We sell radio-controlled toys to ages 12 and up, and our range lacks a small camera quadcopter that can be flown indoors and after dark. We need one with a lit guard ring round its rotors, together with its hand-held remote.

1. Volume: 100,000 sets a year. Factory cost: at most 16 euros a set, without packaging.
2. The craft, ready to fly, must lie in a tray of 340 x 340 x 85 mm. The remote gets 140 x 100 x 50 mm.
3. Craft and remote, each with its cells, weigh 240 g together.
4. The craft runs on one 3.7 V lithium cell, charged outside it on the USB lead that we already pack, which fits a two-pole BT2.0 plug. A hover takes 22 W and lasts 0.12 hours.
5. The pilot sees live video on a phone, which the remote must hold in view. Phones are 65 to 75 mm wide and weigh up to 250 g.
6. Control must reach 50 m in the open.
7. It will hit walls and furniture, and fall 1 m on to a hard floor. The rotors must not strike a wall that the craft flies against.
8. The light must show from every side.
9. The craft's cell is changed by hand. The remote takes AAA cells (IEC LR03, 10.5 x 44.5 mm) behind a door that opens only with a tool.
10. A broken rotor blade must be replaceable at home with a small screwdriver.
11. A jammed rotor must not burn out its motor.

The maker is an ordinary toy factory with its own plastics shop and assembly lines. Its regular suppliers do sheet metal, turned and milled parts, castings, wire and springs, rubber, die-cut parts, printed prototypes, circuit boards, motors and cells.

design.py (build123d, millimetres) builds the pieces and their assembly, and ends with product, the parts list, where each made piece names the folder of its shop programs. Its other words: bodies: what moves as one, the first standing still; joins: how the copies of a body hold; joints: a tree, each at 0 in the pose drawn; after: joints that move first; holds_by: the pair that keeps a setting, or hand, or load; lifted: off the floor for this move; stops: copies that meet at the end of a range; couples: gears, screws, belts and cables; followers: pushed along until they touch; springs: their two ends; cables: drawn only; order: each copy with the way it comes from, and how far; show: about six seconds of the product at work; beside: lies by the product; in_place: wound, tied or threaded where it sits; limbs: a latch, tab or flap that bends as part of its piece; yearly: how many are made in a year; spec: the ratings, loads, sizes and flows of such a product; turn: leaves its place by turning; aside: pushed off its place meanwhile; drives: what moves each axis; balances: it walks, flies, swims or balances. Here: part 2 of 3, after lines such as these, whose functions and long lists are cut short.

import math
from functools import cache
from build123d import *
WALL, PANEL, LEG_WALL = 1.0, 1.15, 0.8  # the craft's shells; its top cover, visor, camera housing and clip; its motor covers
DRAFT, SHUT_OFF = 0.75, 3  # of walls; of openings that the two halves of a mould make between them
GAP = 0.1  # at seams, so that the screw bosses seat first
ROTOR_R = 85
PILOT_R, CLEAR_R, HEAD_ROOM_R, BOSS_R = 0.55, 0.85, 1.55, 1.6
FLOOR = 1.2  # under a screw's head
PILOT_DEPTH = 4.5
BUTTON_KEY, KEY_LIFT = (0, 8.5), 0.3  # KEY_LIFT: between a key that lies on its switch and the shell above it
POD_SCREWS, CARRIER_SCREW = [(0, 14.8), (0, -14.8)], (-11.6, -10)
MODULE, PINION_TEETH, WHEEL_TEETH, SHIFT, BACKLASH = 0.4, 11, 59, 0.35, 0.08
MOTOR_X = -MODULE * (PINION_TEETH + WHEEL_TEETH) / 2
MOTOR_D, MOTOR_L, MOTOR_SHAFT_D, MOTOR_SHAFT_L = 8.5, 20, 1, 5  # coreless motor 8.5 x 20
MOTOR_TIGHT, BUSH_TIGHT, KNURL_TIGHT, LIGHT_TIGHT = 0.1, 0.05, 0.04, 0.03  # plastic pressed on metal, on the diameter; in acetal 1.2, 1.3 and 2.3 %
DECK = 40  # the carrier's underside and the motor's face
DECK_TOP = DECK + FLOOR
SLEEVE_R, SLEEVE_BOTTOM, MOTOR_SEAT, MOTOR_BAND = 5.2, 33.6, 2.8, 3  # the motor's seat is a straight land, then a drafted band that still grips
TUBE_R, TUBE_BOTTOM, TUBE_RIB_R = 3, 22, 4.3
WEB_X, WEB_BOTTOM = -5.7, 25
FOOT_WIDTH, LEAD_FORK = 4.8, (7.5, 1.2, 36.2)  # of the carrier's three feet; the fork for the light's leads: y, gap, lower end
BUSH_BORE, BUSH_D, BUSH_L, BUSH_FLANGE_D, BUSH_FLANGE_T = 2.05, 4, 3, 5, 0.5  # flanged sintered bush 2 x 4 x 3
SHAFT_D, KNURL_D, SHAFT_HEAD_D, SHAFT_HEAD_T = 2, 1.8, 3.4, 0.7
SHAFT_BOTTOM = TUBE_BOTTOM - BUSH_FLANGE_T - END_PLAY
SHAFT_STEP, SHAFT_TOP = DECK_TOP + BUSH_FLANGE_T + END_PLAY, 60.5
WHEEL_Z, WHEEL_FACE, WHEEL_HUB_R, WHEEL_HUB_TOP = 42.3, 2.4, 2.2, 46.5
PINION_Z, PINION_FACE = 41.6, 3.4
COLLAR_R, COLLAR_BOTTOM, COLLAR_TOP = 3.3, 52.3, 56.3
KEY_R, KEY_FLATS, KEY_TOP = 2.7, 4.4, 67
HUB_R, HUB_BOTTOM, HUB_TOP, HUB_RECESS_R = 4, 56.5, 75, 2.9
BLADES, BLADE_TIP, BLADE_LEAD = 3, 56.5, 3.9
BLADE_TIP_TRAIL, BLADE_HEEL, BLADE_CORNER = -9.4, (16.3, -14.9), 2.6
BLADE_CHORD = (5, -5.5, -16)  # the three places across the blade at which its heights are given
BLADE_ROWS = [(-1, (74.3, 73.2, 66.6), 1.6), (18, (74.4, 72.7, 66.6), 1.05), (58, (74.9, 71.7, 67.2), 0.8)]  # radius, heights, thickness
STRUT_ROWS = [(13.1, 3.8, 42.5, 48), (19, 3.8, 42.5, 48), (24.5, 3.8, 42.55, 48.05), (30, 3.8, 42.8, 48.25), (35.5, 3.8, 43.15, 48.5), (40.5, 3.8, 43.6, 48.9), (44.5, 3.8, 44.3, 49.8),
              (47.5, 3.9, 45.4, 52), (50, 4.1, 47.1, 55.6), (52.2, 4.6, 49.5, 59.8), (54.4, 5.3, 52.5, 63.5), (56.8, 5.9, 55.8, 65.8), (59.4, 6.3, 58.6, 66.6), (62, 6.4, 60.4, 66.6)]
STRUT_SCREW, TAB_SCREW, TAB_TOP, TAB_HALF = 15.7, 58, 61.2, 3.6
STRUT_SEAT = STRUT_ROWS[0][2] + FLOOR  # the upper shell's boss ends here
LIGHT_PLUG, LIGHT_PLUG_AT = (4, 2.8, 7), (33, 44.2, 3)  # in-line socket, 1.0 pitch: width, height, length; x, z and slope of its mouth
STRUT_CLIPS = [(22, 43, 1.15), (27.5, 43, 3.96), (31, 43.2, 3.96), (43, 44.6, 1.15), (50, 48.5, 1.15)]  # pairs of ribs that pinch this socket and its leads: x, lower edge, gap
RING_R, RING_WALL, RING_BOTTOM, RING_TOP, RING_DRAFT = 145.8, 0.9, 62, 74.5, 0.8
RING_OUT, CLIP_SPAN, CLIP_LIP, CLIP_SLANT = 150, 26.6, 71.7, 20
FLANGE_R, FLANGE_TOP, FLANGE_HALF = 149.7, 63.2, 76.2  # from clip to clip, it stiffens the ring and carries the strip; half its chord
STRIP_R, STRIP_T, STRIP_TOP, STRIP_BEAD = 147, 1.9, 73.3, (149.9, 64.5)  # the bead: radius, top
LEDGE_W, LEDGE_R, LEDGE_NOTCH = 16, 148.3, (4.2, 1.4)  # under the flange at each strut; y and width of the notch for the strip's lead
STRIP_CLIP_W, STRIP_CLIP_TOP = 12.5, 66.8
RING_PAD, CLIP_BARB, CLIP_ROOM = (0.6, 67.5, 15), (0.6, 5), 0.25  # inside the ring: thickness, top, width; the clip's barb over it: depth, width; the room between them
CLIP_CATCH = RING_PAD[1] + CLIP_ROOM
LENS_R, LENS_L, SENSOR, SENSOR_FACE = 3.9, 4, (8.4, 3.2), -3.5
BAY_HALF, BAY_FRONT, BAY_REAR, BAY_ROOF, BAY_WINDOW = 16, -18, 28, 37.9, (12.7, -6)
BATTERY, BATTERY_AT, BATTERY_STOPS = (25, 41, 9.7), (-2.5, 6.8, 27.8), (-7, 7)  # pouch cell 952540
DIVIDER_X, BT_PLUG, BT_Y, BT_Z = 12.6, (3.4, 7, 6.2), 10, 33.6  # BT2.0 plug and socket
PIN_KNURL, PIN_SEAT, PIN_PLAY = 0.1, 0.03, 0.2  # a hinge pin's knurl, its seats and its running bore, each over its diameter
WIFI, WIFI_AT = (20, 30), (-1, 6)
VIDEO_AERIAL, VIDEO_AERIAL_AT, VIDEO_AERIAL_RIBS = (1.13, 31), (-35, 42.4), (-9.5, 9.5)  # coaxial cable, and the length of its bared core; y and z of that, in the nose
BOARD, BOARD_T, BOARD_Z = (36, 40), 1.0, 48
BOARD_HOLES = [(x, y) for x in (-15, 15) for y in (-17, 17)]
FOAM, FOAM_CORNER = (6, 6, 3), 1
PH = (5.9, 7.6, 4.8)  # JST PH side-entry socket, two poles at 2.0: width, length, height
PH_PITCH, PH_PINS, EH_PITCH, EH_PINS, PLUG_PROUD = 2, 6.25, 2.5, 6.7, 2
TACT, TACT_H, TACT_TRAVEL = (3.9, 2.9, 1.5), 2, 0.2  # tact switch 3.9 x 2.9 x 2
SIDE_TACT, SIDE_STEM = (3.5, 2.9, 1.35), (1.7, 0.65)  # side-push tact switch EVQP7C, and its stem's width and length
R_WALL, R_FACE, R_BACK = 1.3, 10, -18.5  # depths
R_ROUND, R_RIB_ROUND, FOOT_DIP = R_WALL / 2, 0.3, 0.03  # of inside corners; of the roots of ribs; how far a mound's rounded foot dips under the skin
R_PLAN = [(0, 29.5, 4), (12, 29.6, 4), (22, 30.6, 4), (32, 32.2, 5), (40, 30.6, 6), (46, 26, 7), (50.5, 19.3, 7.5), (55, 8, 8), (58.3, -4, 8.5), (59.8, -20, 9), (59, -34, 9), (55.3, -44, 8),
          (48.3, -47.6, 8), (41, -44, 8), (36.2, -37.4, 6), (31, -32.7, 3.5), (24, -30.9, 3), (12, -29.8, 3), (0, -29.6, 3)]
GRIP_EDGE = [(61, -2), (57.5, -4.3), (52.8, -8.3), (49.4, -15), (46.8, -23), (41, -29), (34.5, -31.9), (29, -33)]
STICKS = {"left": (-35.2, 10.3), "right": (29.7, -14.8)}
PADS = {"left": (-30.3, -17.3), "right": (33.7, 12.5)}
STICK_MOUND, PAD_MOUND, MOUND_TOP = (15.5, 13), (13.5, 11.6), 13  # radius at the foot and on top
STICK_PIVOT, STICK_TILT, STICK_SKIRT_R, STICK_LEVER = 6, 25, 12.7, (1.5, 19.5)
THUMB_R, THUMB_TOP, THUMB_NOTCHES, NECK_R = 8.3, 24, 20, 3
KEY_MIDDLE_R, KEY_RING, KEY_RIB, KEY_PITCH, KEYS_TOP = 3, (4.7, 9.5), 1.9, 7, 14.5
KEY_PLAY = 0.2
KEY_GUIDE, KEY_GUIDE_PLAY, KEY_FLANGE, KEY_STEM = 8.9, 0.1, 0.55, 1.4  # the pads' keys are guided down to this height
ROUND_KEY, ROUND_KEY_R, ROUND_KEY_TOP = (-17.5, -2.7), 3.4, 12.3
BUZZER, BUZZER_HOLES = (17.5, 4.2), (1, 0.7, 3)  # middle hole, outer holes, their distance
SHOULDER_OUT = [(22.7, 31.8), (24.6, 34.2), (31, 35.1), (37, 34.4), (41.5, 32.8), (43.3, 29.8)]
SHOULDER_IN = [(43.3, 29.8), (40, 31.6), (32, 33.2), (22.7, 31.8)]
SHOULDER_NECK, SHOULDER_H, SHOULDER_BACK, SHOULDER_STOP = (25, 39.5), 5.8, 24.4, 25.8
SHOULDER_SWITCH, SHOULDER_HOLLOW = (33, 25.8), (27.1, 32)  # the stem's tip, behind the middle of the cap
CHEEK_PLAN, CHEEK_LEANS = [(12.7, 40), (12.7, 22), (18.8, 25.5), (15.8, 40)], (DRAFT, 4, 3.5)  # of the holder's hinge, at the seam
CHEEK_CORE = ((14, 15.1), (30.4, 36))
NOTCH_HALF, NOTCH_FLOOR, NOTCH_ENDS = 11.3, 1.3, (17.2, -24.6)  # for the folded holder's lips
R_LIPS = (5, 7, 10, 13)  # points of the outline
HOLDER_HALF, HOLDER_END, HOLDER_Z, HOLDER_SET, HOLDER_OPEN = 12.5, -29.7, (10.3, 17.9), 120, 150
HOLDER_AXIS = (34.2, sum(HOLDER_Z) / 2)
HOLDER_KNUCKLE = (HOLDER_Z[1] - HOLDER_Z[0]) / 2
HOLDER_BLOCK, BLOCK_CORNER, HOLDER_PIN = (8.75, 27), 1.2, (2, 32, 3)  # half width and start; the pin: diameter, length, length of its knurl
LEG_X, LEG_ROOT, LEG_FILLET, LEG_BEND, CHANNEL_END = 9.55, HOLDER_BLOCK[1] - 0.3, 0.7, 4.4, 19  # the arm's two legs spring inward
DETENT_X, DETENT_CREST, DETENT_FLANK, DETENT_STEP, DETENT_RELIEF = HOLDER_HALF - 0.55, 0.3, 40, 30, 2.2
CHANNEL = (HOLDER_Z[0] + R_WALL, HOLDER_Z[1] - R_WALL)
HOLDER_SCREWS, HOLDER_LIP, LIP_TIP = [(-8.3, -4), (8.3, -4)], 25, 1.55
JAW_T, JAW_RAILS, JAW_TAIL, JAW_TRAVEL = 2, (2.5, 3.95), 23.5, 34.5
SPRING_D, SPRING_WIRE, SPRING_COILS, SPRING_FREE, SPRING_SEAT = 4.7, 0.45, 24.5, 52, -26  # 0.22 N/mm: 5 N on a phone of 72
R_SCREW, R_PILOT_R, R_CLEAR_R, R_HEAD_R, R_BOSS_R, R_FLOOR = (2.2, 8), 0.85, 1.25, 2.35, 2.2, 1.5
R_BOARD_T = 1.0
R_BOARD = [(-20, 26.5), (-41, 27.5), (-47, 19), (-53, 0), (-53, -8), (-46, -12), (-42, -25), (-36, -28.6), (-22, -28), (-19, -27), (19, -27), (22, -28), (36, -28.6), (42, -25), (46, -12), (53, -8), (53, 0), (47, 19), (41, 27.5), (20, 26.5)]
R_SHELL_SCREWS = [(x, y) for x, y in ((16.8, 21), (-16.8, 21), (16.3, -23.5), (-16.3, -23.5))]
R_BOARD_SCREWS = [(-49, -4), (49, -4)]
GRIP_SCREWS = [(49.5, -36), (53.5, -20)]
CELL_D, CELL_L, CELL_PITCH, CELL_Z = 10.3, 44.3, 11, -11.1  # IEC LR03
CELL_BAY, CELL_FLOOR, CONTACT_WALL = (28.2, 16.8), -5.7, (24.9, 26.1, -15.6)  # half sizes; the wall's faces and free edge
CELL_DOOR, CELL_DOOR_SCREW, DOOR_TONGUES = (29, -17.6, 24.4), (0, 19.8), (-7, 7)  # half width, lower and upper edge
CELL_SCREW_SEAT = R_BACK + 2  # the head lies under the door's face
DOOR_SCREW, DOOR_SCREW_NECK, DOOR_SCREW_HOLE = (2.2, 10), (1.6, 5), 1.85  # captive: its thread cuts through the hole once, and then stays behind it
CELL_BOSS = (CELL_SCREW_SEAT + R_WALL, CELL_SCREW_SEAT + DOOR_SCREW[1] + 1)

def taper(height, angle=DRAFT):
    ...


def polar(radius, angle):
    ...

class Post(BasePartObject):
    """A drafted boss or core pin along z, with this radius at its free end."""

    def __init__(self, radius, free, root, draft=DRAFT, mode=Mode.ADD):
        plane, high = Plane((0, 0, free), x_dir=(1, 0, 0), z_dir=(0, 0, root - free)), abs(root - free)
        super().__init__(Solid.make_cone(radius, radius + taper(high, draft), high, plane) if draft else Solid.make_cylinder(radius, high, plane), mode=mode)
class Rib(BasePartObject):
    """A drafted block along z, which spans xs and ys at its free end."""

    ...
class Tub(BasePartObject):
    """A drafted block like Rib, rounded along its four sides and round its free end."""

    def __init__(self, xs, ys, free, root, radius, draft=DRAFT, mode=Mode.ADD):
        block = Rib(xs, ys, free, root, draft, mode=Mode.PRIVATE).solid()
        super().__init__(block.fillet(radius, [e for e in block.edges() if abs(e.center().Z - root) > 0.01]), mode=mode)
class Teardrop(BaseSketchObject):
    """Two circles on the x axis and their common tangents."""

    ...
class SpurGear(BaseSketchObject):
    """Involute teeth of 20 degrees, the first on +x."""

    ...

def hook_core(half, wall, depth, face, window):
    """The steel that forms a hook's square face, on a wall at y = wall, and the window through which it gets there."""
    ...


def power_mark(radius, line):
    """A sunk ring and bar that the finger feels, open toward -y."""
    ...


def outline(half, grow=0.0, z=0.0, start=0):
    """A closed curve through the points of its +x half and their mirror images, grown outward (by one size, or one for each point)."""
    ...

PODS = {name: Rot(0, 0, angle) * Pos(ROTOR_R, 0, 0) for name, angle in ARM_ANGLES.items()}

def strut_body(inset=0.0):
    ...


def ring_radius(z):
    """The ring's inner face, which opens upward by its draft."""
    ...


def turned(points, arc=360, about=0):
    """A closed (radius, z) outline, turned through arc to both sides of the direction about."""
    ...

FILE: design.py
def make_carrier():
    seat, foot = BUSH_L - BUSH_FLANGE_T + 0.2, Vector(CARRIER_SCREW) - Vector(MOTOR_X, 0)
    toward_foot = Pos(MOTOR_X, 0) * Rot(0, 0, math.degrees(math.atan2(foot.Y, foot.X)))
    with BuildPart() as carrier:
        with BuildSketch(Plane.XY.offset(DECK)):
            SlotCenterToCenter(2 * POD_SCREWS[0][1], FOOT_WIDTH, rotation=90)
            with Locations(Rot(0, 0, 180)):
                Teardrop(0, TUBE_RIB_R + 0.3, -MOTOR_X, SLEEVE_R + 0.3)
            with Locations(toward_foot):
                Teardrop(0, SLEEVE_R - 1.5, foot.length, FOOT_WIDTH / 2)
        extrude(amount=FLOOR)
        with Locations(*POD_SCREWS, CARRIER_SCREW):
            Post(2.35, DECK_TOP + 0.6, DECK_TOP)
            Post(BOSS_R + GAP, DECK_TOP, DECK_TOP + 1, 10, mode=Mode.SUBTRACT)
            Post(CLEAR_R, DECK, DECK_TOP, 0, mode=Mode.SUBTRACT)
        Post(TUBE_R, TUBE_BOTTOM, DECK)
        with Locations(Rot(0, 0, 0), Rot(0, 0, 90), Rot(0, 0, 270)):
            Rib((TUBE_R - 0.5, TUBE_RIB_R - 0.15), (-0.45, 0.45), TUBE_BOTTOM + 0.5, DECK)
        Rib((WEB_X, -TUBE_R + 0.5), (-0.45, 0.45), WEB_BOTTOM, DECK)
        Rib((MOTOR_X + SLEEVE_R - 0.5, POD_SCREWS[0][0]), (-0.45, 0.45), DECK - 4.5, DECK)
        Rib((-0.45, 0.45), (-11.5, 11.5), DECK - 2, DECK)
        with Locations(toward_foot):
            Rib((SLEEVE_R - 0.5, foot.length - HEAD_ROOM_R - 0.2), (-0.45, 0.45), DECK - 3, DECK)
        y, gap, low = LEAD_FORK
        for side in (-1, 1):  # keeps the light's leads away from the wheel
            Rib((-0.42, 0.42), (y + side * gap / 2, y + side * (gap / 2 + 0.9)), low, DECK - 1.9, 0.5)
        with Locations((MOTOR_X, 0)):
            Post(SLEEVE_R, SLEEVE_BOTTOM, DECK)
            radius, z = (MOTOR_D - MOTOR_TIGHT) / 2, DECK
            for long, lean in ((MOTOR_SEAT, 0), (MOTOR_BAND, 0.55), (DECK - SLEEVE_BOTTOM - MOTOR_SEAT - MOTOR_BAND, 20)):
                Post(radius, z, z - long, lean, mode=Mode.SUBTRACT)
                radius, z = radius + taper(long, lean), z - long
            Post(3.1, DECK, DECK_TOP, 0, mode=Mode.SUBTRACT)
        for end, way in ((TUBE_BOTTOM, 1), (DECK_TOP, -1)):
            Post((BUSH_D - BUSH_TIGHT) / 2, end + way * seat, end, 0, mode=Mode.SUBTRACT)
            Post((BUSH_D - BUSH_TIGHT) / 2, end + way * 0.3, end, 35, mode=Mode.SUBTRACT)
            Post(1.7, (TUBE_BOTTOM + DECK_TOP) / 2, end, mode=Mode.SUBTRACT)
    return carrier.part


def make_gear_wheel():
    with BuildPart() as wheel:
        with BuildSketch(Plane.XY.offset(WHEEL_Z)):
            add(SpurGear(WHEEL_TEETH, -SHIFT, mode=Mode.PRIVATE), rotation=180 + 180 / WHEEL_TEETH)  # a gap faces the pinion
        extrude(amount=WHEEL_FACE)
        for face, way in ((WHEEL_Z, 1), (WHEEL_Z + WHEEL_FACE, -1)):
            Post(MODULE * WHEEL_TEETH / 2 - 1.7, face + way * (WHEEL_FACE - WALL) / 2, face, 3, mode=Mode.SUBTRACT)
        with BuildSketch(Plane.XY.offset(WHEEL_Z)):
            with PolarLocations(6.2, 5):
                Circle(2.6)
        extrude(amount=WHEEL_FACE, mode=Mode.SUBTRACT)
        for free in (SHAFT_STEP, WHEEL_HUB_TOP):
            Post(WHEEL_HUB_R, free, WHEEL_Z + WHEEL_FACE / 2)
        Post((KNURL_D - KNURL_TIGHT) / 2, SHAFT_STEP, WHEEL_HUB_TOP, 0, mode=Mode.SUBTRACT)
    return wheel.part


def make_pinion():  # pressed on the knurl of the motor's shaft
    with BuildPart() as pinion:
        with BuildSketch(Plane.XY.offset(PINION_Z)):
            SpurGear(PINION_TEETH, SHIFT)
            Circle((MOTOR_SHAFT_D - LIGHT_TIGHT) / 2, mode=Mode.SUBTRACT)
        extrude(amount=PINION_FACE)
    return pinion.part


SHAFT_PROFILE = [(0, SHAFT_BOTTOM - SHAFT_HEAD_T), (SHAFT_HEAD_D / 2 - 0.2, SHAFT_BOTTOM - SHAFT_HEAD_T), (SHAFT_HEAD_D / 2, SHAFT_BOTTOM - SHAFT_HEAD_T + 0.2), (SHAFT_HEAD_D / 2, SHAFT_BOTTOM), (SHAFT_D / 2, SHAFT_BOTTOM),
                 (SHAFT_D / 2, SHAFT_STEP - 0.2), (KNURL_D / 2, SHAFT_STEP), (KNURL_D / 2, SHAFT_TOP - 0.4), (KNURL_D / 2 - 0.25, SHAFT_TOP), (0, SHAFT_TOP)]


def make_rotor_shaft():  # the head carries the lift; the thinner length is knurled for wheel and sleeve
    with BuildPart() as shaft:
        with BuildSketch(Plane.XZ):
            Polygon(*SHAFT_PROFILE, align=None)
        revolve(axis=Axis.Z)
    return shaft.part


def hub_key(play, bottom):
    """The round with two flats that turns a propeller."""
    with BuildPart() as key:
        Post(KEY_R + play, KEY_TOP, bottom)
        Rib((-KEY_FLATS / 2 - play, KEY_FLATS / 2 + play), (-HUB_R, HUB_R), KEY_TOP, bottom, mode=Mode.INTERSECT)
    return key.part


def make_hub_sleeve():
    with BuildPart() as sleeve:
        add(hub_key(0, COLLAR_TOP))
        chamfer(sleeve.edges().group_by(Axis.Z)[-1], 0.3)
        Post(COLLAR_R, COLLAR_BOTTOM, COLLAR_TOP)
        Post((KNURL_D - KNURL_TIGHT) / 2, SHAFT_TOP, COLLAR_BOTTOM, 0, mode=Mode.SUBTRACT)
        Post((KNURL_D - KNURL_TIGHT) / 2, COLLAR_BOTTOM + 0.4, COLLAR_BOTTOM, 35, mode=Mode.SUBTRACT)
        Post(PILOT_R, KEY_TOP - PILOT_DEPTH, KEY_TOP, 0, mode=Mode.SUBTRACT)
    return sleeve.part


def blade_sheet(top, bottom):
    """The twisted, cambered sheet that a blade is cut from, between two depths under its upper face (in thicknesses)."""
    sections = []
    for radius, heights, thick in BLADE_ROWS:
        upper, lower = [[Vector(radius, y, z - depth * thick * share) for y, z, share in zip(BLADE_CHORD, heights, (0.8, 1.1, 1))] for depth in (top, bottom)]
        sections.append(Wire([Edge.make_three_point_arc(*upper), Edge.make_line(upper[2], lower[2]), Edge.make_three_point_arc(*lower[::-1]), Edge.make_line(lower[0], upper[0])]))
    return Solid.make_loft(sections)


@cache
def make_propeller_anticlockwise():
    root = polar(HUB_R - 0.4, -38)
    with BuildPart() as blade:
        with BuildSketch(Plane.XY.offset(HUB_BOTTOM)) as plan:
            with BuildLine():
                Polyline(root, (1.5, 0), polar(HUB_R - 0.3, 68), (6, BLADE_LEAD), (BLADE_TIP, BLADE_LEAD), (BLADE_TIP - 0.6, BLADE_TIP_TRAIL), BLADE_HEEL)
                ThreePointArc(BLADE_HEEL, (10.8, -7), root)
            make_face()
            fillet(plan.vertices().sort_by(Axis.X)[-2:], BLADE_CORNER)
            fillet(plan.vertices().sort_by(Axis.Y)[0], 1.5)
        extrude(amount=HUB_TOP - HUB_BOTTOM + 1)
        add(blade_sheet(0, 1), mode=Mode.INTERSECT)
    with BuildPart() as propeller:
        Post(HUB_R - taper(HUB_TOP - HUB_BOTTOM), HUB_BOTTOM, HUB_TOP)
        with PolarLocations(0, BLADES):
            add(blade.part)
        add(hub_key(0.06, HUB_BOTTOM), mode=Mode.SUBTRACT)
        Post(HUB_RECESS_R - 0.1, KEY_TOP + FLOOR, HUB_TOP, 1, mode=Mode.SUBTRACT)
        Post(CLEAR_R, KEY_TOP, HUB_TOP, 0, mode=Mode.SUBTRACT)
    return propeller.part


def make_propeller_clockwise():
    with BuildPart() as propeller:
        add(make_propeller_anticlockwise())
        mirror(about=Plane.XZ, mode=Mode.REPLACE)
    return propeller.part


def make_strut():
    root, _, rim, crown = STRUT_ROWS[0]
    with BuildPart() as room:
        add(strut_body(WALL))
        Rib((0, STRUT_SCREW + BOSS_R + WALL), (-5, 5), rim - 2, crown, mode=Mode.SUBTRACT)
        with Locations((TAB_SCREW, 0)):
            Post(BOSS_R - 0.1, TAB_TOP, TAB_TOP + 8, mode=Mode.SUBTRACT)
        for x, z, gap in STRUT_CLIPS:
            for side in (-1, 1):
                Rib((x - 0.35, x + 0.35), (side * gap / 2, side * 6), z, z + 8, 0.55, mode=Mode.SUBTRACT)
    with BuildPart() as strut:
        add(strut_body())
        add(room.part, mode=Mode.SUBTRACT)
        split(bisect_by=Plane((root, 0, rim), z_dir=(1, 0, -taper(1))), keep=Keep.TOP)
        with Locations((STRUT_SCREW, 0)):  # it is pushed on to a boss of the upper shell
            Post(BOSS_R + GAP, STRUT_SEAT, crown + 1, mode=Mode.SUBTRACT)
            Post(CLEAR_R, STRUT_SEAT, rim - 1, 0, mode=Mode.SUBTRACT)
        with Locations((TAB_SCREW, 0)):
            Post(PILOT_R, TAB_TOP + PILOT_DEPTH - 0.2, TAB_TOP - 0.5, 0, mode=Mode.SUBTRACT)
        with Locations((-ROTOR_R, 0)):
            Post(RING_R - GAP, HUB_TOP, DECK, 0, mode=Mode.INTERSECT)
    return strut.part


# ---------------------------------------------------------------- the craft: ring
def flange_zone():
    """Between two clips, where the ring's outer face is drafted the other way."""
    return Rib((0, RING_OUT), (-FLANGE_HALF, FLANGE_HALF), RING_BOTTOM, RING_TOP + 1, SHUT_OFF, mode=Mode.PRIVATE)


def make_guard_ring():
    top, under, foot = ring_radius(RING_TOP), RING_TOP - WALL, TAB_TOP - FLOOR
    with BuildPart() as clip:
        add(turned([(top + 0.5, RING_TOP), (RING_OUT - 0.4, RING_TOP), (RING_OUT, RING_TOP - 0.4), (RING_OUT, CLIP_LIP), (RING_OUT - 0.9, CLIP_LIP), (RING_OUT - 1, under), (top + 0.5, under)], CLIP_SPAN))
        half = polar(RING_OUT, CLIP_SPAN / 2)[1] - taper(under - CLIP_LIP, CLIP_SLANT)
        Rib((ROTOR_R, RING_OUT + 1), (-half, half), CLIP_LIP, RING_TOP + 1, CLIP_SLANT, mode=Mode.INTERSECT)
    with BuildPart() as pad:  # for the strip clip's barb
        thick, high, wide = RING_PAD
        add(turned([(RING_R - thick, RING_BOTTOM), (RING_R + 0.4, RING_BOTTOM), (RING_R + 0.4, high), (ring_radius(high) - thick, high)], 10))
        Rib((ROTOR_R, RING_OUT), (-wide / 2, wide / 2), high, RING_BOTTOM, mode=Mode.INTERSECT)
    with BuildPart() as tab:  # for a strut's screw
        with BuildSketch(Plane.XY.offset(TAB_TOP)):
            with Locations((TAB_SCREW, 0)):
                Circle(2)
                root = RING_R - ROTOR_R + 0.5 - TAB_SCREW
                Polygon((-1, -1.6), (root, -TAB_HALF), (root, TAB_HALF), (-1, 1.6), align=None)
                Circle(CLEAR_R, mode=Mode.SUBTRACT)
        extrude(amount=-FLOOR)
    with BuildPart() as ledge:
        add(turned([(ring_radius(foot), foot), (LEDGE_R, foot), (LEDGE_R, RING_BOTTOM), (RING_R, RING_BOTTOM)], 10).translate((-ROTOR_R, 0, 0)))
        Rib((0, RING_OUT), (-LEDGE_W / 2, LEDGE_W / 2), foot, RING_BOTTOM, SHUT_OFF, mode=Mode.INTERSECT)
    with BuildPart() as flange:
        heel = top + RING_WALL + taper(RING_TOP - FLANGE_TOP, 0.6)
        add(turned([(RING_R + 0.3, RING_BOTTOM), (FLANGE_R, RING_BOTTOM), (FLANGE_R, FLANGE_TOP), (heel, FLANGE_TOP), (top + RING_WALL, RING_TOP), (top + 0.3, RING_TOP)], 70).translate((-ROTOR_R, 0, 0)))
        add(flange_zone(), mode=Mode.INTERSECT)
        y, wide = LEDGE_NOTCH
        Rib((LEDGE_R - ROTOR_R, RING_OUT), (y - wide / 2, y + wide / 2), RING_BOTTOM, FLANGE_TOP, 0, mode=Mode.SUBTRACT)
    with BuildPart() as ring:
        add(turned([(RING_R, RING_BOTTOM), (RING_R + RING_WALL, RING_BOTTOM), (top + RING_WALL, RING_TOP), (top, RING_TOP)], about=180 + 30))
        with PolarLocations(0, 4):
            add([clip.part, pad.part])
        with Locations(*PODS.values()):
            add([flange.part, ledge.part, tab.part])
    return ring.part


def clip_window():
    return hook_core(CLIP_BARB[1] / 2, RING_PAD[0] + 0.15 - RING_R, -1.1, CLIP_CATCH, RING_BOTTOM - PANEL - 1)


def make_strip_clip():
    """Straddles the ring's lower edge, snaps over a pad inside it, and is glued to the strip's two ends."""
    inner, outer, floor, catch = RING_R - RING_PAD[0] - 0.05, STRIP_BEAD[0] + 0.03, RING_BOTTOM - PANEL, CLIP_CATCH
    tip, rib = catch + 1.5, RING_R + RING_WALL + 0.05  # the rib holds the ring against the barb, and carries the strip
    jaws = [(inner - 1.2, floor), (outer + 1.2, floor), (outer + 1.1, STRIP_CLIP_TOP), (outer + 0.15, STRIP_CLIP_TOP), (outer + 0.05, STRIP_CLIP_TOP - 0.6), (outer, RING_BOTTOM),
            (rib + 1.4, RING_BOTTOM), (rib + 1.4, FLANGE_TOP), (rib + 0.3, FLANGE_TOP), (rib, FLANGE_TOP - 0.5), (rib, RING_BOTTOM), (inner, RING_BOTTOM), (inner - 0.07, tip), (inner - 1.1, tip)]
    with BuildPart() as clip:
        add(turned(jaws, 10, 270))
        Rib((-STRIP_CLIP_W / 2, STRIP_CLIP_W / 2), (-RING_OUT - 2, -RING_R + 3), tip + 1, floor, mode=Mode.INTERSECT)
        with BuildSketch(Plane.YZ):
            Polygon((0.5 - inner, catch), (-inner - CLIP_BARB[0], catch), (-inner - CLIP_BARB[0], catch + 0.4), (0.15 - inner, tip), (0.5 - inner, tip), align=None)
        extrude(amount=CLIP_BARB[1] / 2, both=True)
        add(clip_window(), mode=Mode.SUBTRACT)
    return clip.part


# ---------------------------------------------------------------- the craft: board and foam
def make_flight_board():
    with BuildPart() as board:
        with BuildSketch():
            RectangleRounded(*BOARD, 2)
            with Locations(*BOARD_HOLES):
                Circle(CLEAR_R, mode=Mode.SUBTRACT)
        extrude(amount=BOARD_T)
    return board.part


def make_barometer_foam():  # stuck down by its rim, so that no glue reaches the sensor's port
    with BuildPart() as foam:
        with BuildSketch():
            RectangleRounded(FOAM[0], FOAM[1], FOAM_CORNER)
        extrude(amount=FOAM[2])
    return foam.part


# ---------------------------------------------------------------- bought parts
def make_light_strip():
    """LEDs on a flexible circuit under a convex diffuser with a bead along its lower edge; it is hollow, and drawn solid"""
    face, (bead, neck) = STRIP_R + STRIP_T, STRIP_BEAD
    with BuildPart() as strip:
        with BuildSketch(Plane.XZ.rotated((0, 0, 270.05))):
            with BuildLine():
                Polyline((face - 0.6, neck + 0.3), (bead, neck), (bead, FLANGE_TOP), (STRIP_R, FLANGE_TOP), (STRIP_R, STRIP_TOP), (face - 0.7, STRIP_TOP))
                ThreePointArc((face - 0.7, STRIP_TOP), (face, (neck + STRIP_TOP) / 2), (face - 0.6, neck + 0.3))
            make_face()
        revolve(axis=Axis.Z, revolution_arc=359.9)
    return strip.part


def make_light_socket():
    """The mouth lies at x = 0 and faces +x."""
    wide, high, long = LIGHT_PLUG
    with BuildPart() as socket:
        Rib((-long, 0), (-wide / 2, wide / 2), -high / 2, high / 2, 0)
        Rib((-long / 2, 0), (0.45 - wide / 2, wide / 2 - 0.45), 0.45 - high / 2, high / 2 - 0.45, 0, mode=Mode.SUBTRACT)
        Rib((-long / 2, 0), (-0.4, 0.4), -high / 2, 0, 0, mode=Mode.SUBTRACT)  # keyway
    return socket.part


def make_light_plug():
    wide, high, long = LIGHT_PLUG
    with BuildPart() as plug:
        Rib((-long / 2, 0), (0.44 - wide / 2, wide / 2 - 0.44), 0.44 - high / 2, high / 2 - 0.44, 0)
        Rib((0, PLUG_PROUD), (0.1 - wide / 2, wide / 2 - 0.1), -high / 2, high / 2 - 0.2, 0)
        Rib((0.5 - long / 2, 0), (-0.3, 0.3), -high / 2, 0, 0)  # key
    return plug.part


def make_motor_can():
    with BuildPart() as can:
        Post(MOTOR_D / 2, 0, -MOTOR_L, 0)
        fillet(can.edges().group_by(Axis.Z)[-1], 0.4)
        Post(1.5, 0.5, 0, 0)
        Post(MOTOR_D / 2 - 0.5, 0.4 - MOTOR_L, -MOTOR_L, 0, mode=Mode.SUBTRACT)
        Post(MOTOR_SHAFT_D / 2 + 0.03, 0.5, 2 - MOTOR_L, 0, mode=Mode.SUBTRACT)
    return can.part


def make_motor_shaft():  # its knurl and the winding are left undrawn
    with BuildPart() as shaft:
        Post(MOTOR_SHAFT_D / 2, MOTOR_SHAFT_L, 3 - MOTOR_L, 0)
        chamfer(shaft.edges().group_by(Axis.Z)[-1], 0.1)
    return shaft.part


def make_bush():
    with BuildPart() as bush:
        Post(BUSH_D / 2, BUSH_FLANGE_T - BUSH_L, 0, 0)
        chamfer(bush.edges().group_by(Axis.Z)[0], 0.15)
        Post(BUSH_FLANGE_D / 2, BUSH_FLANGE_T, 0, 0)
        Hole(BUSH_BORE / 2)
    return bush.part


def tapping_screw(d, length, neck=None):
    with BuildPart() as screw:
        with BuildSketch(Plane.XZ):
            Polygon((0, -length), (0.1 * d, -length), (d / 2, 0.8 * d - length), (d / 2, 0), (0.95 * d, 0), (0.95 * d, 0.48 * d), (0.66 * d, 0.83 * d), (0, 0.83 * d), align=None)
        revolve(axis=Axis.Z)
        with BuildSketch(Plane.XY.offset(0.83 * d)):
            Rectangle(d, 0.22 * d)
            Rectangle(0.22 * d, d)
        extrude(amount=-0.4 * d, mode=Mode.SUBTRACT)
        if neck:
            with BuildSketch():
                Circle(d)
                Circle(neck[0] / 2, mode=Mode.SUBTRACT)
            extrude(amount=-neck[1], mode=Mode.SUBTRACT)
    return screw.part


def hinge_pin(d, length, knurl):
    """Solid, with a straight knurl at its upper end, which is drawn plain"""
    with BuildPart() as pin:
        with BuildSketch(Plane.XZ):
            Polygon((0, 0), (0.3 * d, 0), (d / 2, 0.4 * d), (d / 2, length - knurl), ((d + PIN_KNURL) / 2, length - knurl + 0.3), ((d + PIN_KNURL) / 2, length - 0.1), (d / 2, length), (0, length), align=None)
        revolve(axis=Axis.Z)
    return pin.part


def make_lens_module():
    with BuildPart() as module:
        Post(LENS_R, 0.2, -LENS_L, 0)
        chamfer(module.edges().group_by(Axis.Z)[-1], 0.3)
        Post(1.2, -0.5, 0.2, 60, mode=Mode.SUBTRACT)
        Rib((-SENSOR[0] / 2, SENSOR[0] / 2), (-LENS_R, SENSOR[0] / 2), SENSOR_FACE, SENSOR_FACE - SENSOR[1], 0)
    return module.part


def make_wifi_board():
    with BuildPart() as board:
        Rib((-6, 6), (-10, 10), 0, 1, 0)  # foam tape
        Rib((-WIFI[0] / 2, WIFI[0] / 2), (-WIFI[1] / 2, WIFI[1] / 2), 1, 1.8, 0)
        Rib((-6, 6), (-5, 9), 1.8, 3.4, 0)  # shield
        Rib((-5, 5), (-WIFI[1] / 2, 3.5 - WIFI[1] / 2), 1.8, 3, 0)  # socket of the flat cable
        Rib((-WIFI[0] / 2, 3 - WIFI[0] / 2), (-8.5, -3.5), 1.8, 3.4, 0)  # supply socket
    return board.part


def make_battery():
    with BuildPart() as cell:
        Box(*BATTERY, align=(Align.CENTER, Align.CENTER, Align.MIN))
        fillet(cell.edges().filter_by(Axis.Y), 2)
        chamfer(cell.faces().filter_by(Axis.Y).edges(), 0.6)
    return cell.part


def make_battery_socket():
    wide, long, high = BT_PLUG
    with BuildPart() as socket:
        Rib((-wide / 2, wide / 2), (-long, 0), -high / 2, high / 2, 0)
        with BuildSketch(Plane.XZ):
            with Locations((0, -1.3), (0, 1.3)):
                Circle(0.5)
        extrude(amount=4, mode=Mode.SUBTRACT)
    return socket.part


def make_battery_plug():
    wide, long, high = BT_PLUG
    with BuildPart() as plug:
        Rib((0.2 - wide / 2, wide / 2 - 0.2), (0, long), -high / 2, high / 2, 0)
        with BuildSketch(Plane.XZ):
            with Locations((0, -1.3), (0, 1.3)):
                Circle(0.51)
        extrude(amount=3.5)
    return plug.part


def make_socket(size=PH):
    """The mouth lies at x = 0 and faces +x; the board is on z = 0, above it."""
    wide, long, high = size
    with BuildPart() as socket:
        Rib((-long, 0), (-wide / 2, wide / 2), 0, -high, 0)
        Rib((-4.8, 0), (0.55 - wide / 2, wide / 2 - 0.55), -0.6, 0.6 - high, 0, mode=Mode.SUBTRACT)
        Rib((-3.5, 0), (-0.6, 0.6), 1 - high, -high, 0, mode=Mode.SUBTRACT)  # keyway
    return socket.part


def make_plug(size=PH):
    wide, _, high = size
    with BuildPart() as plug:
        Rib((-4.8, 0), (0.54 - wide / 2, wide / 2 - 0.54), -0.59, 0.59 - high, 0)
        Rib((0, PLUG_PROUD), (0.05 - wide / 2, wide / 2 - 0.05), -0.3, 0.1 - high, 0)
        Rib((-3.2, 0), (-0.5, 0.5), 1 - high, 0.1 - high, 0)  # key
    return plug.part


def make_switch_body():
    with BuildPart() as body:
        Box(*TACT, align=(Align.CENTER, Align.CENTER, Align.MIN))
        Post(0.95, TACT[2] - 0.4 - TACT_TRAVEL, TACT[2], 0, mode=Mode.SUBTRACT)
    return body.part


def make_switch_plunger():
    with BuildPart() as plunger:
        Post(0.9, TACT_H, TACT[2] - 0.4, 0)
    return plunger.part


def make_side_switch_body():
    """The stem's tip lies at y = 0 and is pushed toward -y; the board is on z = 0."""
    (wide, deep, high), (stem, proud) = SIDE_TACT, SIDE_STEM
    with BuildPart() as body:
        Rib((-wide / 2, wide / 2), (-proud - deep, -proud), high, 0, 0)
        Rib((-stem / 2 - 0.05, stem / 2 + 0.05), (-proud - 1 - TACT_TRAVEL, -proud), high - 0.15, 0.15, 0, mode=Mode.SUBTRACT)
    return body.part


def make_side_switch_plunger():
    stem, proud = SIDE_STEM
    with BuildPart() as plunger:
        Rib((-stem / 2, stem / 2), (-proud - 1, 0), SIDE_TACT[2] - 0.2, 0.2, 0)
    return plunger.part


def make_aerial():
    with BuildPart() as wire:
        with BuildLine() as way:
            FilletPolyline((0, 0, 0), (0, 0, 3), (0, 27, 3), radius=1.5)
        with BuildSketch():
            Circle(0.4)
        sweep(path=way.line)
    return wire.part


def make_video_aerial():
    """Soldered to the Wi-Fi board and led into the nose, clear of cell and flight board; its bared core is drawn as thick as the cable"""
    (cable, bare), (y, z) = VIDEO_AERIAL, VIDEO_AERIAL_AT
    start = (WIFI_AT[0] - WIFI[0] / 2 + 2, WIFI_AT[1] - WIFI[1] / 2 + 2.5, BAY_ROOF + WALL + 1.8)
    with BuildPart() as wire:
        with BuildLine() as way:
            FilletPolyline(start, (*start[:2], z), (-bare / 2, BAY_FRONT, z), (-bare / 2, y, z), (bare / 2, y, z), radius=1.5)
        with BuildSketch(Plane(start)):
            Circle(cable / 2)
        sweep(path=way.line)
    return wire.part


# ---------------------------------------------------------------- the remote: shells
@cache
def pillow(height, inset=0.0):
    """The remote's front or rear from the seam on, with its rolled edge, less inset all round."""
    rise, levels = abs(height) - inset, []
    for angle in range(0, 85, 12):
        roll, u = polar(1, angle)
        z = rise * u / math.sin(math.radians(84))
        levels.append(outline(R_PLAN, [-inset - taper(z, 1) - (p[2] - inset) * (1 - roll) for p in R_PLAN], math.copysign(z, height), -12))
    return Solid.make_loft(levels)


def mound(radii, inset):
    foot, top = radii
    with BuildPart() as round_:
        with BuildSketch(Plane.XZ):
            with BuildLine():
                FilletPolyline((0, MOUND_TOP - inset), (top - 0.6 * inset, MOUND_TOP - inset), (foot - 0.4 - inset, R_FACE - 0.6 - 0.4 * inset), (foot - inset, 3.5), radius=1.8 - inset)
                Polyline((foot - inset, 3.5), (0, 3.5), (0, MOUND_TOP - inset))
            make_face()
        revolve(axis=Axis.Z)
    return round_.part


def left_pad_mound():
    """Its rounded foot dips just under the skin, and runs into that of the left stick's mound."""
    with BuildPart() as body:
        add(pillow(R_FACE, FOOT_DIP))
        with Locations(PADS["left"]):
            add(mound(PAD_MOUND, 0))
            fillet(body.edges(Select.NEW), R_ROUND)
            Post(PAD_MOUND[0] + R_ROUND, MOUND_TOP + 1, 4, 0, mode=Mode.INTERSECT)
    return body.part


@cache
def face_body(inset=0.0):
    with BuildPart() as body:
        add(pillow(R_FACE, inset))
        add([*[Pos(*at) * mound(STICK_MOUND, inset) for at in STICKS.values()], Pos(*PADS["right"]) * mound(PAD_MOUND, inset)])
        if not inset:
            fillet(body.edges(Select.NEW), R_ROUND)
        add(Pos(*PADS["left"]) * mound(PAD_MOUND, inset) if inset else left_pad_mound())
    return body.part.solid()


def holder_notch(end, inset=0.0, floor=None):
    """The room for a lip of the folded holder, grown by inset."""
    return Tub((-NOTCH_HALF - inset, NOTCH_HALF + inset), (end - math.copysign(inset, end), 2 * end), floor or NOTCH_FLOOR - 0.85 * inset, R_FACE + 2, R_ROUND + inset, 1, mode=Mode.PRIVATE)


def grip_zone(side, gap):
    edge = [(side * (x - gap * 0.7), y + gap * 0.7) for x, y in GRIP_EDGE]
    with BuildPart() as zone:
        with BuildSketch(Plane.XY.offset(-1)):
            with BuildLine():
                Spline(*edge)
                Polyline(edge[-1], (edge[-1][0], -55), (side * 65, -55), (side * 65, edge[0][1]), edge[0])
            make_face()
        extrude(amount=MOUND_TOP + 2, dir=(0, 0, 1))
    return zone.part


def pad_keys(play):
    """The five keys of a pad."""
    with BuildSketch() as keys:
        Circle(KEY_RING[1] + play)
        Circle(KEY_RING[0] - play, mode=Mode.SUBTRACT)
        for angle in (45, -45):
            Rectangle(30, KEY_RIB - 2 * play, rotation=angle, mode=Mode.SUBTRACT)
        fillet(keys.vertices(), 0.7 + play)
        Circle(KEY_MIDDLE_R + play)
    return keys.sketch


def shoulder_notch(side):
    return Rib([side * x for x in (SHOULDER_NECK[0] - KEY_PLAY, SHOULDER_NECK[1] + KEY_PLAY)], (SHOULDER_STOP - 1, 36), SHOULDER_H + KEY_PLAY, -1, SHUT_OFF, mode=Mode.PRIVATE)


def detent_rib(low, high, lean):
    """A V along z, whose crest faces -x, about the hinge's axis."""
    ends = [(z, DETENT_X + (z - high) * taper(1, lean)) for z in (low, high)]
    return Solid.make_loft([Wire.make_polygon([(x + out, side * (DETENT_CREST / 2 + taper(out, DETENT_FLANK)), z) for out, side in ((0, -1), (1, -1), (1, 1), (0, 1))]) for z, x in ends], ruled=True)

def cheek(side):
    """One side of the holder's hinge, with the stop that the open holder lies on."""
    y, z = HOLDER_AXIS
    with BuildPart() as stop:
        Rib((9.4, 13.5), (y + 2.2, y + HOLDER_KNUCKLE + 0.7), z, GAP)
        lies = polar(1, 90 - HOLDER_OPEN)
        split(bisect_by=Plane((0, y + HOLDER_KNUCKLE * lies[0], z + HOLDER_KNUCKLE * lies[1]), z_dir=(0, *lies)), keep=Keep.TOP)
        with BuildSketch(Plane.YZ):
            with Locations(HOLDER_AXIS):
                Circle(HOLDER_KNUCKLE + 0.25)
        extrude(amount=25, mode=Mode.SUBTRACT)
    with BuildPart() as tower:
        with BuildSketch(Plane.YZ):
            with BuildLine():
                FilletPolyline((21, GAP), (22, R_FACE - 1), (28.5, HOLDER_Z[1] - 0.3), (y + HOLDER_KNUCKLE + 0.5, HOLDER_Z[1] - 0.3), (y + HOLDER_KNUCKLE + 1, GAP), radius=3.5)
                Line((y + HOLDER_KNUCKLE + 1, GAP), (21, GAP))
            make_face()
        extrude(amount=25)
        for a, b, lean in zip(CHEEK_PLAN, CHEEK_PLAN[1:], CHEEK_LEANS):
            outward = Vector(b[1] - a[1], a[0] - b[0]).normalized()
            split(bisect_by=Plane((*a, 0), z_dir=outward + Vector(0, 0, taper(1, lean))), keep=Keep.BOTTOM)
        add([stop.part, detent_rib(GAP - z, -DETENT_RELIEF, 0.8).translate((0, y, z))])
        Rib(*CHEEK_CORE, R_FACE - 2, 0, 1, mode=Mode.SUBTRACT)
        with BuildSketch(Plane.YZ):
            with Locations(HOLDER_AXIS):
                Circle((HOLDER_PIN[0] + PIN_SEAT) / 2)
        extrude(amount=25, mode=Mode.SUBTRACT)
        if side < 0:
            mirror(about=Plane.YZ, mode=Mode.REPLACE)
        add(pillow(R_FACE, R_WALL / 2), mode=Mode.SUBTRACT)
    return tower.part


def make_remote_front():
    with BuildPart() as inside:
        with Locations(*R_SHELL_SCREWS, *R_BOARD_SCREWS):
            Post(R_BOSS_R, 0, MOUND_TOP)
            Post(R_PILOT_R - 0.05, 7.5, 0, mode=Mode.SUBTRACT)
        for side in (-1, 1):
            for x in (SHOULDER_NECK[0] - KEY_PLAY - 0.6, SHOULDER_NECK[1] + KEY_PLAY + 0.6):
                Rib((side * x - 0.55, side * x + 0.55), (SHOULDER_STOP, 35), GAP, MOUND_TOP)
        with Locations(*PADS.values()):  # the keys' holes leave a ring, four webs and four ribs of these, which guide them
            Post(KEY_RING[0] + 0.5, KEY_GUIDE, MOUND_TOP)
            for start, half in ((45, KEY_RIB / 2 + 0.25), (0, 0.5)):
                with PolarLocations(0, 4, start):
                    Rib((KEY_RING[0], PAD_MOUND[0] - 1), (-half, half), KEY_GUIDE, MOUND_TOP)
    with BuildPart() as room:
        add(face_body(R_WALL))
        add(holder_notch(NOTCH_ENDS[0], R_WALL, -3), mode=Mode.SUBTRACT)
        fillet([e for e in room.edges(Select.NEW) if e.center().Z > 1], R_ROUND)
        Rib((-NOTCH_HALF - 2.5, NOTCH_HALF + 2.5), (NOTCH_ENDS[0] - 2.5, R_BOARD[0][1] + 1), 2 * GAP, -1, 0)  # the notch's floor stays clear of the board
        add([holder_notch(NOTCH_ENDS[1], R_WALL), inside.part], mode=Mode.SUBTRACT)
    with BuildPart() as shell:
        add(face_body())
        add([holder_notch(end) for end in NOTCH_ENDS], mode=Mode.SUBTRACT)
        with BuildSketch(Plane.XY.offset(KEY_GUIDE - 0.5)):
            with Locations(*PADS.values()):
                add(pad_keys(KEY_GUIDE_PLAY + 0.05))
        extrude(amount=MOUND_TOP - KEY_GUIDE + 1, taper=0.6, mode=Mode.SUBTRACT)
        with BuildSketch(Plane.XY.offset(R_FACE - R_WALL - 0.5)):
            with Locations(ROUND_KEY):
                Circle(ROUND_KEY_R + KEY_PLAY)
            with Locations(BUZZER):
                Circle(BUZZER_HOLES[0])
                with PolarLocations(BUZZER_HOLES[2], 4):
                    Circle(BUZZER_HOLES[1])
        extrude(amount=8, mode=Mode.SUBTRACT)
        with Locations(*STICKS.values()):
            add(stick_well(), mode=Mode.SUBTRACT)
        add(room.part, mode=Mode.SUBTRACT)
        for side in (-1, 1):
            add(grip_zone(side, GAP), mode=Mode.SUBTRACT)
            add(shoulder_notch(side), mode=Mode.SUBTRACT)
        add([cheek(-1), cheek(1)])
    return shell.part


def stick_well():
    """The opening in which a cap's skirt rolls."""
    rim = lambda z: math.sqrt((STICK_SKIRT_R + 0.35) ** 2 - (z - STICK_PIVOT) ** 2)
    low = MOUND_TOP - R_WALL - 1
    return turned([(0, low), (rim(low) + 0.1, low), (rim(MOUND_TOP) + 0.1, MOUND_TOP), (rim(MOUND_TOP) + 0.1, MOUND_TOP + 1), (0, MOUND_TOP + 1)])


@cache
def make_grip_cover_right():
    with BuildPart() as room:
        add(pillow(R_FACE, R_WALL))
        with Locations(*GRIP_SCREWS):
            Post(R_BOSS_R, -GAP, MOUND_TOP, mode=Mode.SUBTRACT)
    with BuildPart() as bosses:
        with Locations(*GRIP_SCREWS):
            Post(R_BOSS_R - 0.1, -1, 1)
    with BuildPart() as cover:
        add(pillow(R_FACE))
        add(grip_zone(1, 0), mode=Mode.INTERSECT)
        add(room.part, mode=Mode.SUBTRACT)
        add(bosses.part)
        with Locations(*GRIP_SCREWS):
            Post(R_PILOT_R, 6.5, -1, 0, mode=Mode.SUBTRACT)
    return cover.part


def make_grip_cover_left():
    with BuildPart() as cover:
        add(make_grip_cover_right())
        mirror(about=Plane.YZ, mode=Mode.REPLACE)
    return cover.part


REAR_POSTS = [(at, -R_BOARD_T) for at in R_SHELL_SCREWS] + [((side * x, y), -1) for side in (-1, 1) for x, y in GRIP_SCREWS]  # place, seat


def cell_bay(grow):
    """The door's recess, the cells' bay, and the cup for the door's screw; the room behind them is cut by these, grown by the wall."""
    half, low, high = CELL_DOOR
    cup = R_HEAD_R + R_WALL + KEY_PLAY + grow
    return [Tub((-half - grow - KEY_PLAY, half + grow + KEY_PLAY), (low - grow - KEY_PLAY, high + grow + KEY_PLAY), R_BACK + R_WALL + grow, R_BACK - 1, R_RIB_ROUND if grow else KEY_PLAY, 2, mode=Mode.PRIVATE),
            Tub((-CELL_BAY[0] - grow, CELL_BAY[0] + grow), (-CELL_BAY[1] - grow, CELL_BAY[1] + grow), CELL_FLOOR + grow, R_BACK - 1, R_ROUND + grow, mode=Mode.PRIVATE),
            Tub((-cup, cup), (CELL_BAY[1] - 2, CELL_DOOR_SCREW[1] + cup), CELL_BOSS[0] + grow, R_BACK - 1, R_RIB_ROUND + grow, 2, mode=Mode.PRIVATE)]


def tongue_gap(x):
    return Rib((x - 3.3, x + 3.3), (CELL_DOOR[1] - 3, -CELL_BAY[1] + 0.5), R_BACK + R_WALL, 0, SHUT_OFF, mode=Mode.PRIVATE)


def make_remote_rear():
    recess, cells, cup = cell_bay(R_WALL)
    with BuildPart() as room:
        add(pillow(R_BACK, R_WALL))
        for tub in (recess, cells):
            add(tub, mode=Mode.SUBTRACT)
            fillet(room.edges(Select.NEW), R_ROUND)
        add(cup, mode=Mode.SUBTRACT)
        for at, seat in REAR_POSTS:
            with Locations(at):
                Post(R_HEAD_R + 1.1, seat, R_BACK, mode=Mode.SUBTRACT)
            if at not in R_SHELL_SCREWS:
                fillet(room.edges(Select.NEW), R_ROUND)
        with Locations(CELL_DOOR_SCREW):
            Post(R_BOSS_R, CELL_BOSS[1], R_BACK, mode=Mode.SUBTRACT)
    recess, cells, cup = cell_bay(0)
    with BuildPart() as pocket:
        add(cells)
        for side in (-1, 1):  # the contacts clip over the walls, and the ribs part the cells
            Rib((side * CONTACT_WALL[0], side * CONTACT_WALL[1]), (-CELL_BAY[1] - 0.5, CELL_BAY[1] + 0.5), CONTACT_WALL[2], CELL_FLOOR + 0.5, 0.5, mode=Mode.SUBTRACT)
            fillet(pocket.edges(Select.NEW), R_RIB_ROUND)
            Rib((-18, 18), (side * CELL_PITCH / 2 - 0.5, side * CELL_PITCH / 2 + 0.5), CELL_FLOOR - 2.2, CELL_FLOOR + 0.5, mode=Mode.SUBTRACT)
            fillet(pocket.edges(Select.NEW), R_RIB_ROUND)
    with BuildPart() as lips:
        for k in R_LIPS:
            (x0, y0, _), (x, y, _), (x1, y1, _) = R_PLAN[k - 1 : k + 2]
            along = Vector(x - x0, y - y0).normalized() + Vector(x1 - x, y1 - y).normalized()
            with Locations(Pos(x, y) * Rot(0, 0, math.degrees(math.atan2(along.X, -along.Y)))):
                Rib((-R_WALL - 1.45, -R_WALL - 0.4), (-1.5, 1.5), 1.5, -1)
                Rib((-R_WALL - 1.5, -0.7), (-1.6, 1.6), -GAP, R_BACK)
        mirror(about=Plane.YZ)
        add(Solid.make_box(140, 120, 30, Plane((-70, -60, -30.5))).cut(pillow(R_BACK, R_WALL / 2)), mode=Mode.SUBTRACT)
    with BuildPart() as shell:
        add(pillow(R_BACK))
        add(room.part, mode=Mode.SUBTRACT)
        Rib((-70, 70), (-60, 60), -GAP, 1, 0, mode=Mode.SUBTRACT)
        add(lips.part)
        add([recess, pocket.part, cup], mode=Mode.SUBTRACT)
        for side in (-1, 1):  # the ways of the two leads
            Rib((side * (CONTACT_WALL[1] + 0.2), side * (CELL_BAY[0] + R_WALL + 0.5)), (side * CELL_PITCH - 1.5, side * CELL_PITCH + 1.5), CELL_FLOOR - 2, 0, 0, mode=Mode.SUBTRACT)
        for x in DOOR_TONGUES:
            add(tongue_gap(x), mode=Mode.SUBTRACT)
        for at, seat in REAR_POSTS:
            with Locations(at):
                Post(R_HEAD_R, seat - R_FLOOR, R_BACK - 1, mode=Mode.SUBTRACT)
                Post(R_CLEAR_R, seat, seat - 2, 0, mode=Mode.SUBTRACT)
        with Locations(CELL_DOOR_SCREW):
            Post(R_PILOT_R, CELL_BOSS[1], R_BACK, 0, mode=Mode.SUBTRACT)
            Post(R_CLEAR_R, CELL_SCREW_SEAT + DOOR_SCREW_NECK[1] - 0.4, R_BACK, mode=Mode.SUBTRACT)  # the thread backs out into this, with the door still shut
    return shell.part


def make_cell_door():
    half, low, high = CELL_DOOR
    inner = R_BACK + R_WALL
    with BuildPart() as door:
        Rib((-half, half), (low, high), inner, R_BACK, 1)
        for x in DOOR_TONGUES:
            Rib((x - 3, x + 3), (low - 1.6, low + 0.5), inner + 0.15, inner + 0.15 + R_WALL, 0)
            Rib((x - 3, x + 3), (low, low + 2.2), inner + 0.15 + R_WALL, inner - 0.3, 0)
        with Locations(CELL_DOOR_SCREW):
            Post(R_HEAD_R + R_WALL - 0.1, CELL_BOSS[0], inner, 1)
            Post(R_HEAD_R, CELL_SCREW_SEAT, R_BACK, 1, mode=Mode.SUBTRACT)
            Post(DOOR_SCREW_HOLE / 2, R_BACK, CELL_BOSS[0], 0, mode=Mode.SUBTRACT)
    return door.part


# ---------------------------------------------------------------- the remote: keys and sticks
def make_stick_cap():
    """About the stick's pivot. Its skirt is wider than the well, so the shell keeps it on the lever."""
    top, under = THUMB_TOP - STICK_PIVOT, THUMB_TOP - STICK_PIVOT - 2.8
    inner, hem = STICK_SKIRT_R - 1.2, 1
    on = lambda radius, r: (r, math.sqrt(radius**2 - r * r))
    at = lambda radius, z: (math.sqrt(radius**2 - z * z), z)
    lever = STICK_LEVER[0] - LIGHT_TIGHT / 2
    with BuildPart() as cap:
        with BuildSketch(Plane.XZ):
            with BuildLine():
                ThreePointArc((0, top - 0.9), (2.5, top - 0.75), (5, top - 0.3))
                Line((5, top - 0.3), (THUMB_R - 1.5, top))
                ThreePointArc((THUMB_R - 1.5, top), (THUMB_R, top - 1.2), (THUMB_R - 1.1, under + 0.4))
                Polyline((THUMB_R - 1.1, under + 0.4), (NECK_R + 0.8, under), (NECK_R, under - 0.8), on(STICK_SKIRT_R, NECK_R))
                RadiusArc(on(STICK_SKIRT_R, NECK_R), at(STICK_SKIRT_R, hem), STICK_SKIRT_R)
                Line(at(STICK_SKIRT_R, hem), at(inner, hem))
                RadiusArc(at(inner, hem), on(inner, NECK_R - 0.2), -inner)
                Polyline(on(inner, NECK_R - 0.2), (NECK_R - 0.3, 8), (lever + 0.3, 8), (lever, 8.4), (lever, STICK_LEVER[1] - STICK_PIVOT), (1.1, STICK_LEVER[1] - STICK_PIVOT), (1, under), (0, under), (0, top - 0.9))
            make_face()
        revolve(axis=Axis.Z)
        with BuildSketch(Plane.XY.offset(top - 0.55)):
            with PolarLocations(6.3, THUMB_NOTCHES):
                Rectangle(2.2, 0.9)
        extrude(amount=1, mode=Mode.SUBTRACT)
    return cap.part


def sector(grow):
    return pad_keys(grow).faces().sort_by(Axis.X)[-1]


def make_middle_key():
    flange = KEY_GUIDE - KEY_LIFT
    with BuildPart() as key:
        Post(KEY_MIDDLE_R - taper(KEYS_TOP - flange, 0.6), KEYS_TOP, flange, 0.6)
        chamfer(key.edges().group_by(Axis.Z)[-1], 0.35)
        Post(KEY_MIDDLE_R + KEY_FLANGE, flange, flange - WALL, 0)  # flange
        Post(KEY_MIDDLE_R - WALL - 0.06, KEYS_TOP - 1.2, flange - WALL, 0.6, mode=Mode.SUBTRACT)
        Rib((-2.1, 2.1), (-KEY_STEM / 2, KEY_STEM / 2), TACT_H, KEYS_TOP - 1, 0.55)
    return key.part


def make_sector_key():
    flange = KEY_GUIDE - KEY_LIFT
    with BuildPart() as key:
        with BuildSketch(Plane.XY.offset(flange)):
            add(sector(0))
        extrude(amount=KEYS_TOP - flange, taper=0.6)
        chamfer(key.edges().group_by(Axis.Z)[-1], 0.35)
        with BuildSketch(Plane.XY.offset(flange)):  # flange
            add(sector(KEY_FLANGE))
        extrude(amount=-WALL)
        with BuildSketch(Plane.XY.offset(flange - WALL)):
            offset(sector(0), -WALL, kind=Kind.INTERSECTION)
        extrude(amount=KEYS_TOP - 1.2 - flange + WALL, taper=0.6, mode=Mode.SUBTRACT)
        Rib((KEY_PITCH - 1.9, KEY_PITCH + 2.1), (-KEY_STEM / 2, KEY_STEM / 2), TACT_H, KEYS_TOP - 1, 0.55)
    return key.part


def make_round_key():
    flange = R_FACE - R_WALL - KEY_LIFT
    with BuildPart() as key:
        Post(ROUND_KEY_R - 0.05, ROUND_KEY_TOP, flange, 1)
        fillet(key.edges().group_by(Axis.Z)[-1], 0.7)
        Post(ROUND_KEY_R + 1.1, flange, flange - 1, 0)
        Post(ROUND_KEY_R - 1.05, ROUND_KEY_TOP - 1.3, flange - 1, 1, mode=Mode.SUBTRACT)
        Post(1, TACT_H, ROUND_KEY_TOP - 1)
        with BuildSketch(Plane.XY.offset(ROUND_KEY_TOP)):
            add(power_mark(2, 0.5), rotation=180)
        extrude(amount=-0.2, mode=Mode.SUBTRACT)
    return key.part


@cache
def make_shoulder_key_right():
    x0, x1 = SHOULDER_NECK
    with BuildPart() as key:
        for z, less in ((GAP, 0), (SHOULDER_H, 0.12)):
            with BuildSketch(Plane.XY.offset(z)):
                with BuildLine():
                    ends = [(SHOULDER_OUT[0][0] + less, SHOULDER_OUT[0][1] + less), (SHOULDER_OUT[-1][0] - less, SHOULDER_OUT[-1][1] + 2 * less)]
                    Spline(ends[0], *[(x, y - less) for x, y in SHOULDER_OUT[1:-1]], ends[1])
                    Spline(ends[1], *[(x, y + less) for x, y in SHOULDER_IN[1:-1]], ends[0])
                make_face()
        loft(ruled=True)
        Rib((x0 + 0.06, x1 - 0.06), (SHOULDER_BACK + 0.5, 33.35), SHOULDER_H, GAP)
        Rib((x0 - 1.4, x1 + 1.4), (SHOULDER_BACK + 0.06, SHOULDER_STOP - KEY_LIFT - 0.06), SHOULDER_H, GAP)
        Rib((x0 + 1.2, x1 - 1.2), SHOULDER_HOLLOW, SHOULDER_H - 1.2, GAP, 1, mode=Mode.SUBTRACT)
        x, y = SHOULDER_SWITCH
        Rib((x - 3, x + 3), (SHOULDER_BACK - 1, y), GAP, SHOULDER_H + 1, mode=Mode.SUBTRACT)  # the switch stands in this recess
    return key.part


def make_shoulder_key_left():
    with BuildPart() as key:
        add(make_shoulder_key_right())
        mirror(about=Plane.YZ, mode=Mode.REPLACE)
    return key.part


# ---------------------------------------------------------------- the remote: phone holder
def holder_bar(half, start):
    """A bar as thick as the holder, from start to the round end about the hinge."""
    y, z = HOLDER_AXIS
    with BuildPart() as bar:
        with BuildSketch(Plane.YZ):
            with Locations(((start + y) / 2, z)):
                Rectangle(y - start, 2 * HOLDER_KNUCKLE)
            with Locations(HOLDER_AXIS):
                Circle(HOLDER_KNUCKLE)
        extrude(amount=half + 1, both=True)
        Rib((0.08 - half, half - 0.08), (start + 0.08, y + 10), HOLDER_Z[1], HOLDER_Z[0], mode=Mode.INTERSECT)
    return bar.part


def hinge_core(side, start, face):
    """The pin's hole from x = start outward, and the room outside x = face."""
    with BuildPart() as core:
        with Locations(Pos(0, *HOLDER_AXIS) * Rot(0, 90 * side, 0)):
            Post((HOLDER_PIN[0] + PIN_PLAY) / 2, start, face, 0)
            Post(DETENT_RELIEF, face, 40, SHUT_OFF)
    return core.part


def make_holder_arm():
    block = HOLDER_BLOCK[0]
    head = HOLDER_END + JAW_T + 0.2
    with BuildPart() as notch:
        Rib((-LEG_X, LEG_X), (LEG_ROOT, 45), HOLDER_Z[0], HOLDER_Z[1])
        fillet(notch.edges().group_by(Axis.Z)[1], LEG_FILLET)
    with BuildPart() as channel:
        Rib((R_WALL - HOLDER_HALF, HOLDER_HALF - R_WALL), (HOLDER_END - 1, CHANNEL_END), CHANNEL[1], HOLDER_Z[0])
        Rib((0.05 - LEG_X, LEG_X - 0.05), (0, LEG_ROOT - FLOOR), CHANNEL[1], HOLDER_Z[0])  # leaves a wall that ties the legs' roots together
        fillet(channel.edges().filter_by_position(Axis.Z, CHANNEL[0], CHANNEL[1]), R_ROUND)
        for side in (-1, 1):  # guide the jaw, and stop it
            Rib((side * (JAW_RAILS[1] + 0.3), side * (JAW_RAILS[1] + 1.3)), (head + 0.4, JAW_TAIL - JAW_TRAVEL - 0.05), CHANNEL[0], CHANNEL[1] + 0.3, mode=Mode.SUBTRACT)
            fillet(channel.edges(Select.NEW).sort_by(SortBy.LENGTH)[-2:], R_RIB_ROUND)
        Rib((-2.1, 2.1), (head + 0.08, SPRING_SEAT - 0.05), CHANNEL[0], CHANNEL[1] + 0.3, mode=Mode.SUBTRACT)
        with Locations(*HOLDER_SCREWS):
            Post(BOSS_R, CHANNEL[0] + FLOOR, CHANNEL[1] + 0.3, mode=Mode.SUBTRACT)
        fillet(channel.edges(Select.NEW), R_RIB_ROUND)
    with BuildPart() as arm_:
        add(holder_bar(HOLDER_HALF, HOLDER_END))
        fillet([e for e in arm_.edges().group_by(Axis.Z)[-1] if abs(e.center().X) > block or e.center().Y < HOLDER_END + 1], 0.4)
        add(notch.part, mode=Mode.SUBTRACT)
        add(channel.part, mode=Mode.SUBTRACT)
        Rib((0.05 - LEG_X, LEG_X - 0.05), (CHANNEL_END - 1, LEG_ROOT + 1), CHANNEL[0] + GAP, HOLDER_Z[0], mode=Mode.SUBTRACT)
        with Locations(*HOLDER_SCREWS):
            Post(PILOT_R, CHANNEL[0] + FLOOR + PILOT_DEPTH - 0.2, CHANNEL[0], 0, mode=Mode.SUBTRACT)
        for side in (-1, 1):
            add(hinge_core(side, block, DETENT_X - 0.1), mode=Mode.SUBTRACT)
            with Locations(*[Pos(0, *HOLDER_AXIS) * Rot(angle, 0, 90 - 90 * side) for angle in range(0, HOLDER_OPEN + 1, DETENT_STEP)]):
                add(detent_rib(-HOLDER_KNUCKLE - 0.2, 0, 0), mode=Mode.SUBTRACT)
    return arm_.part
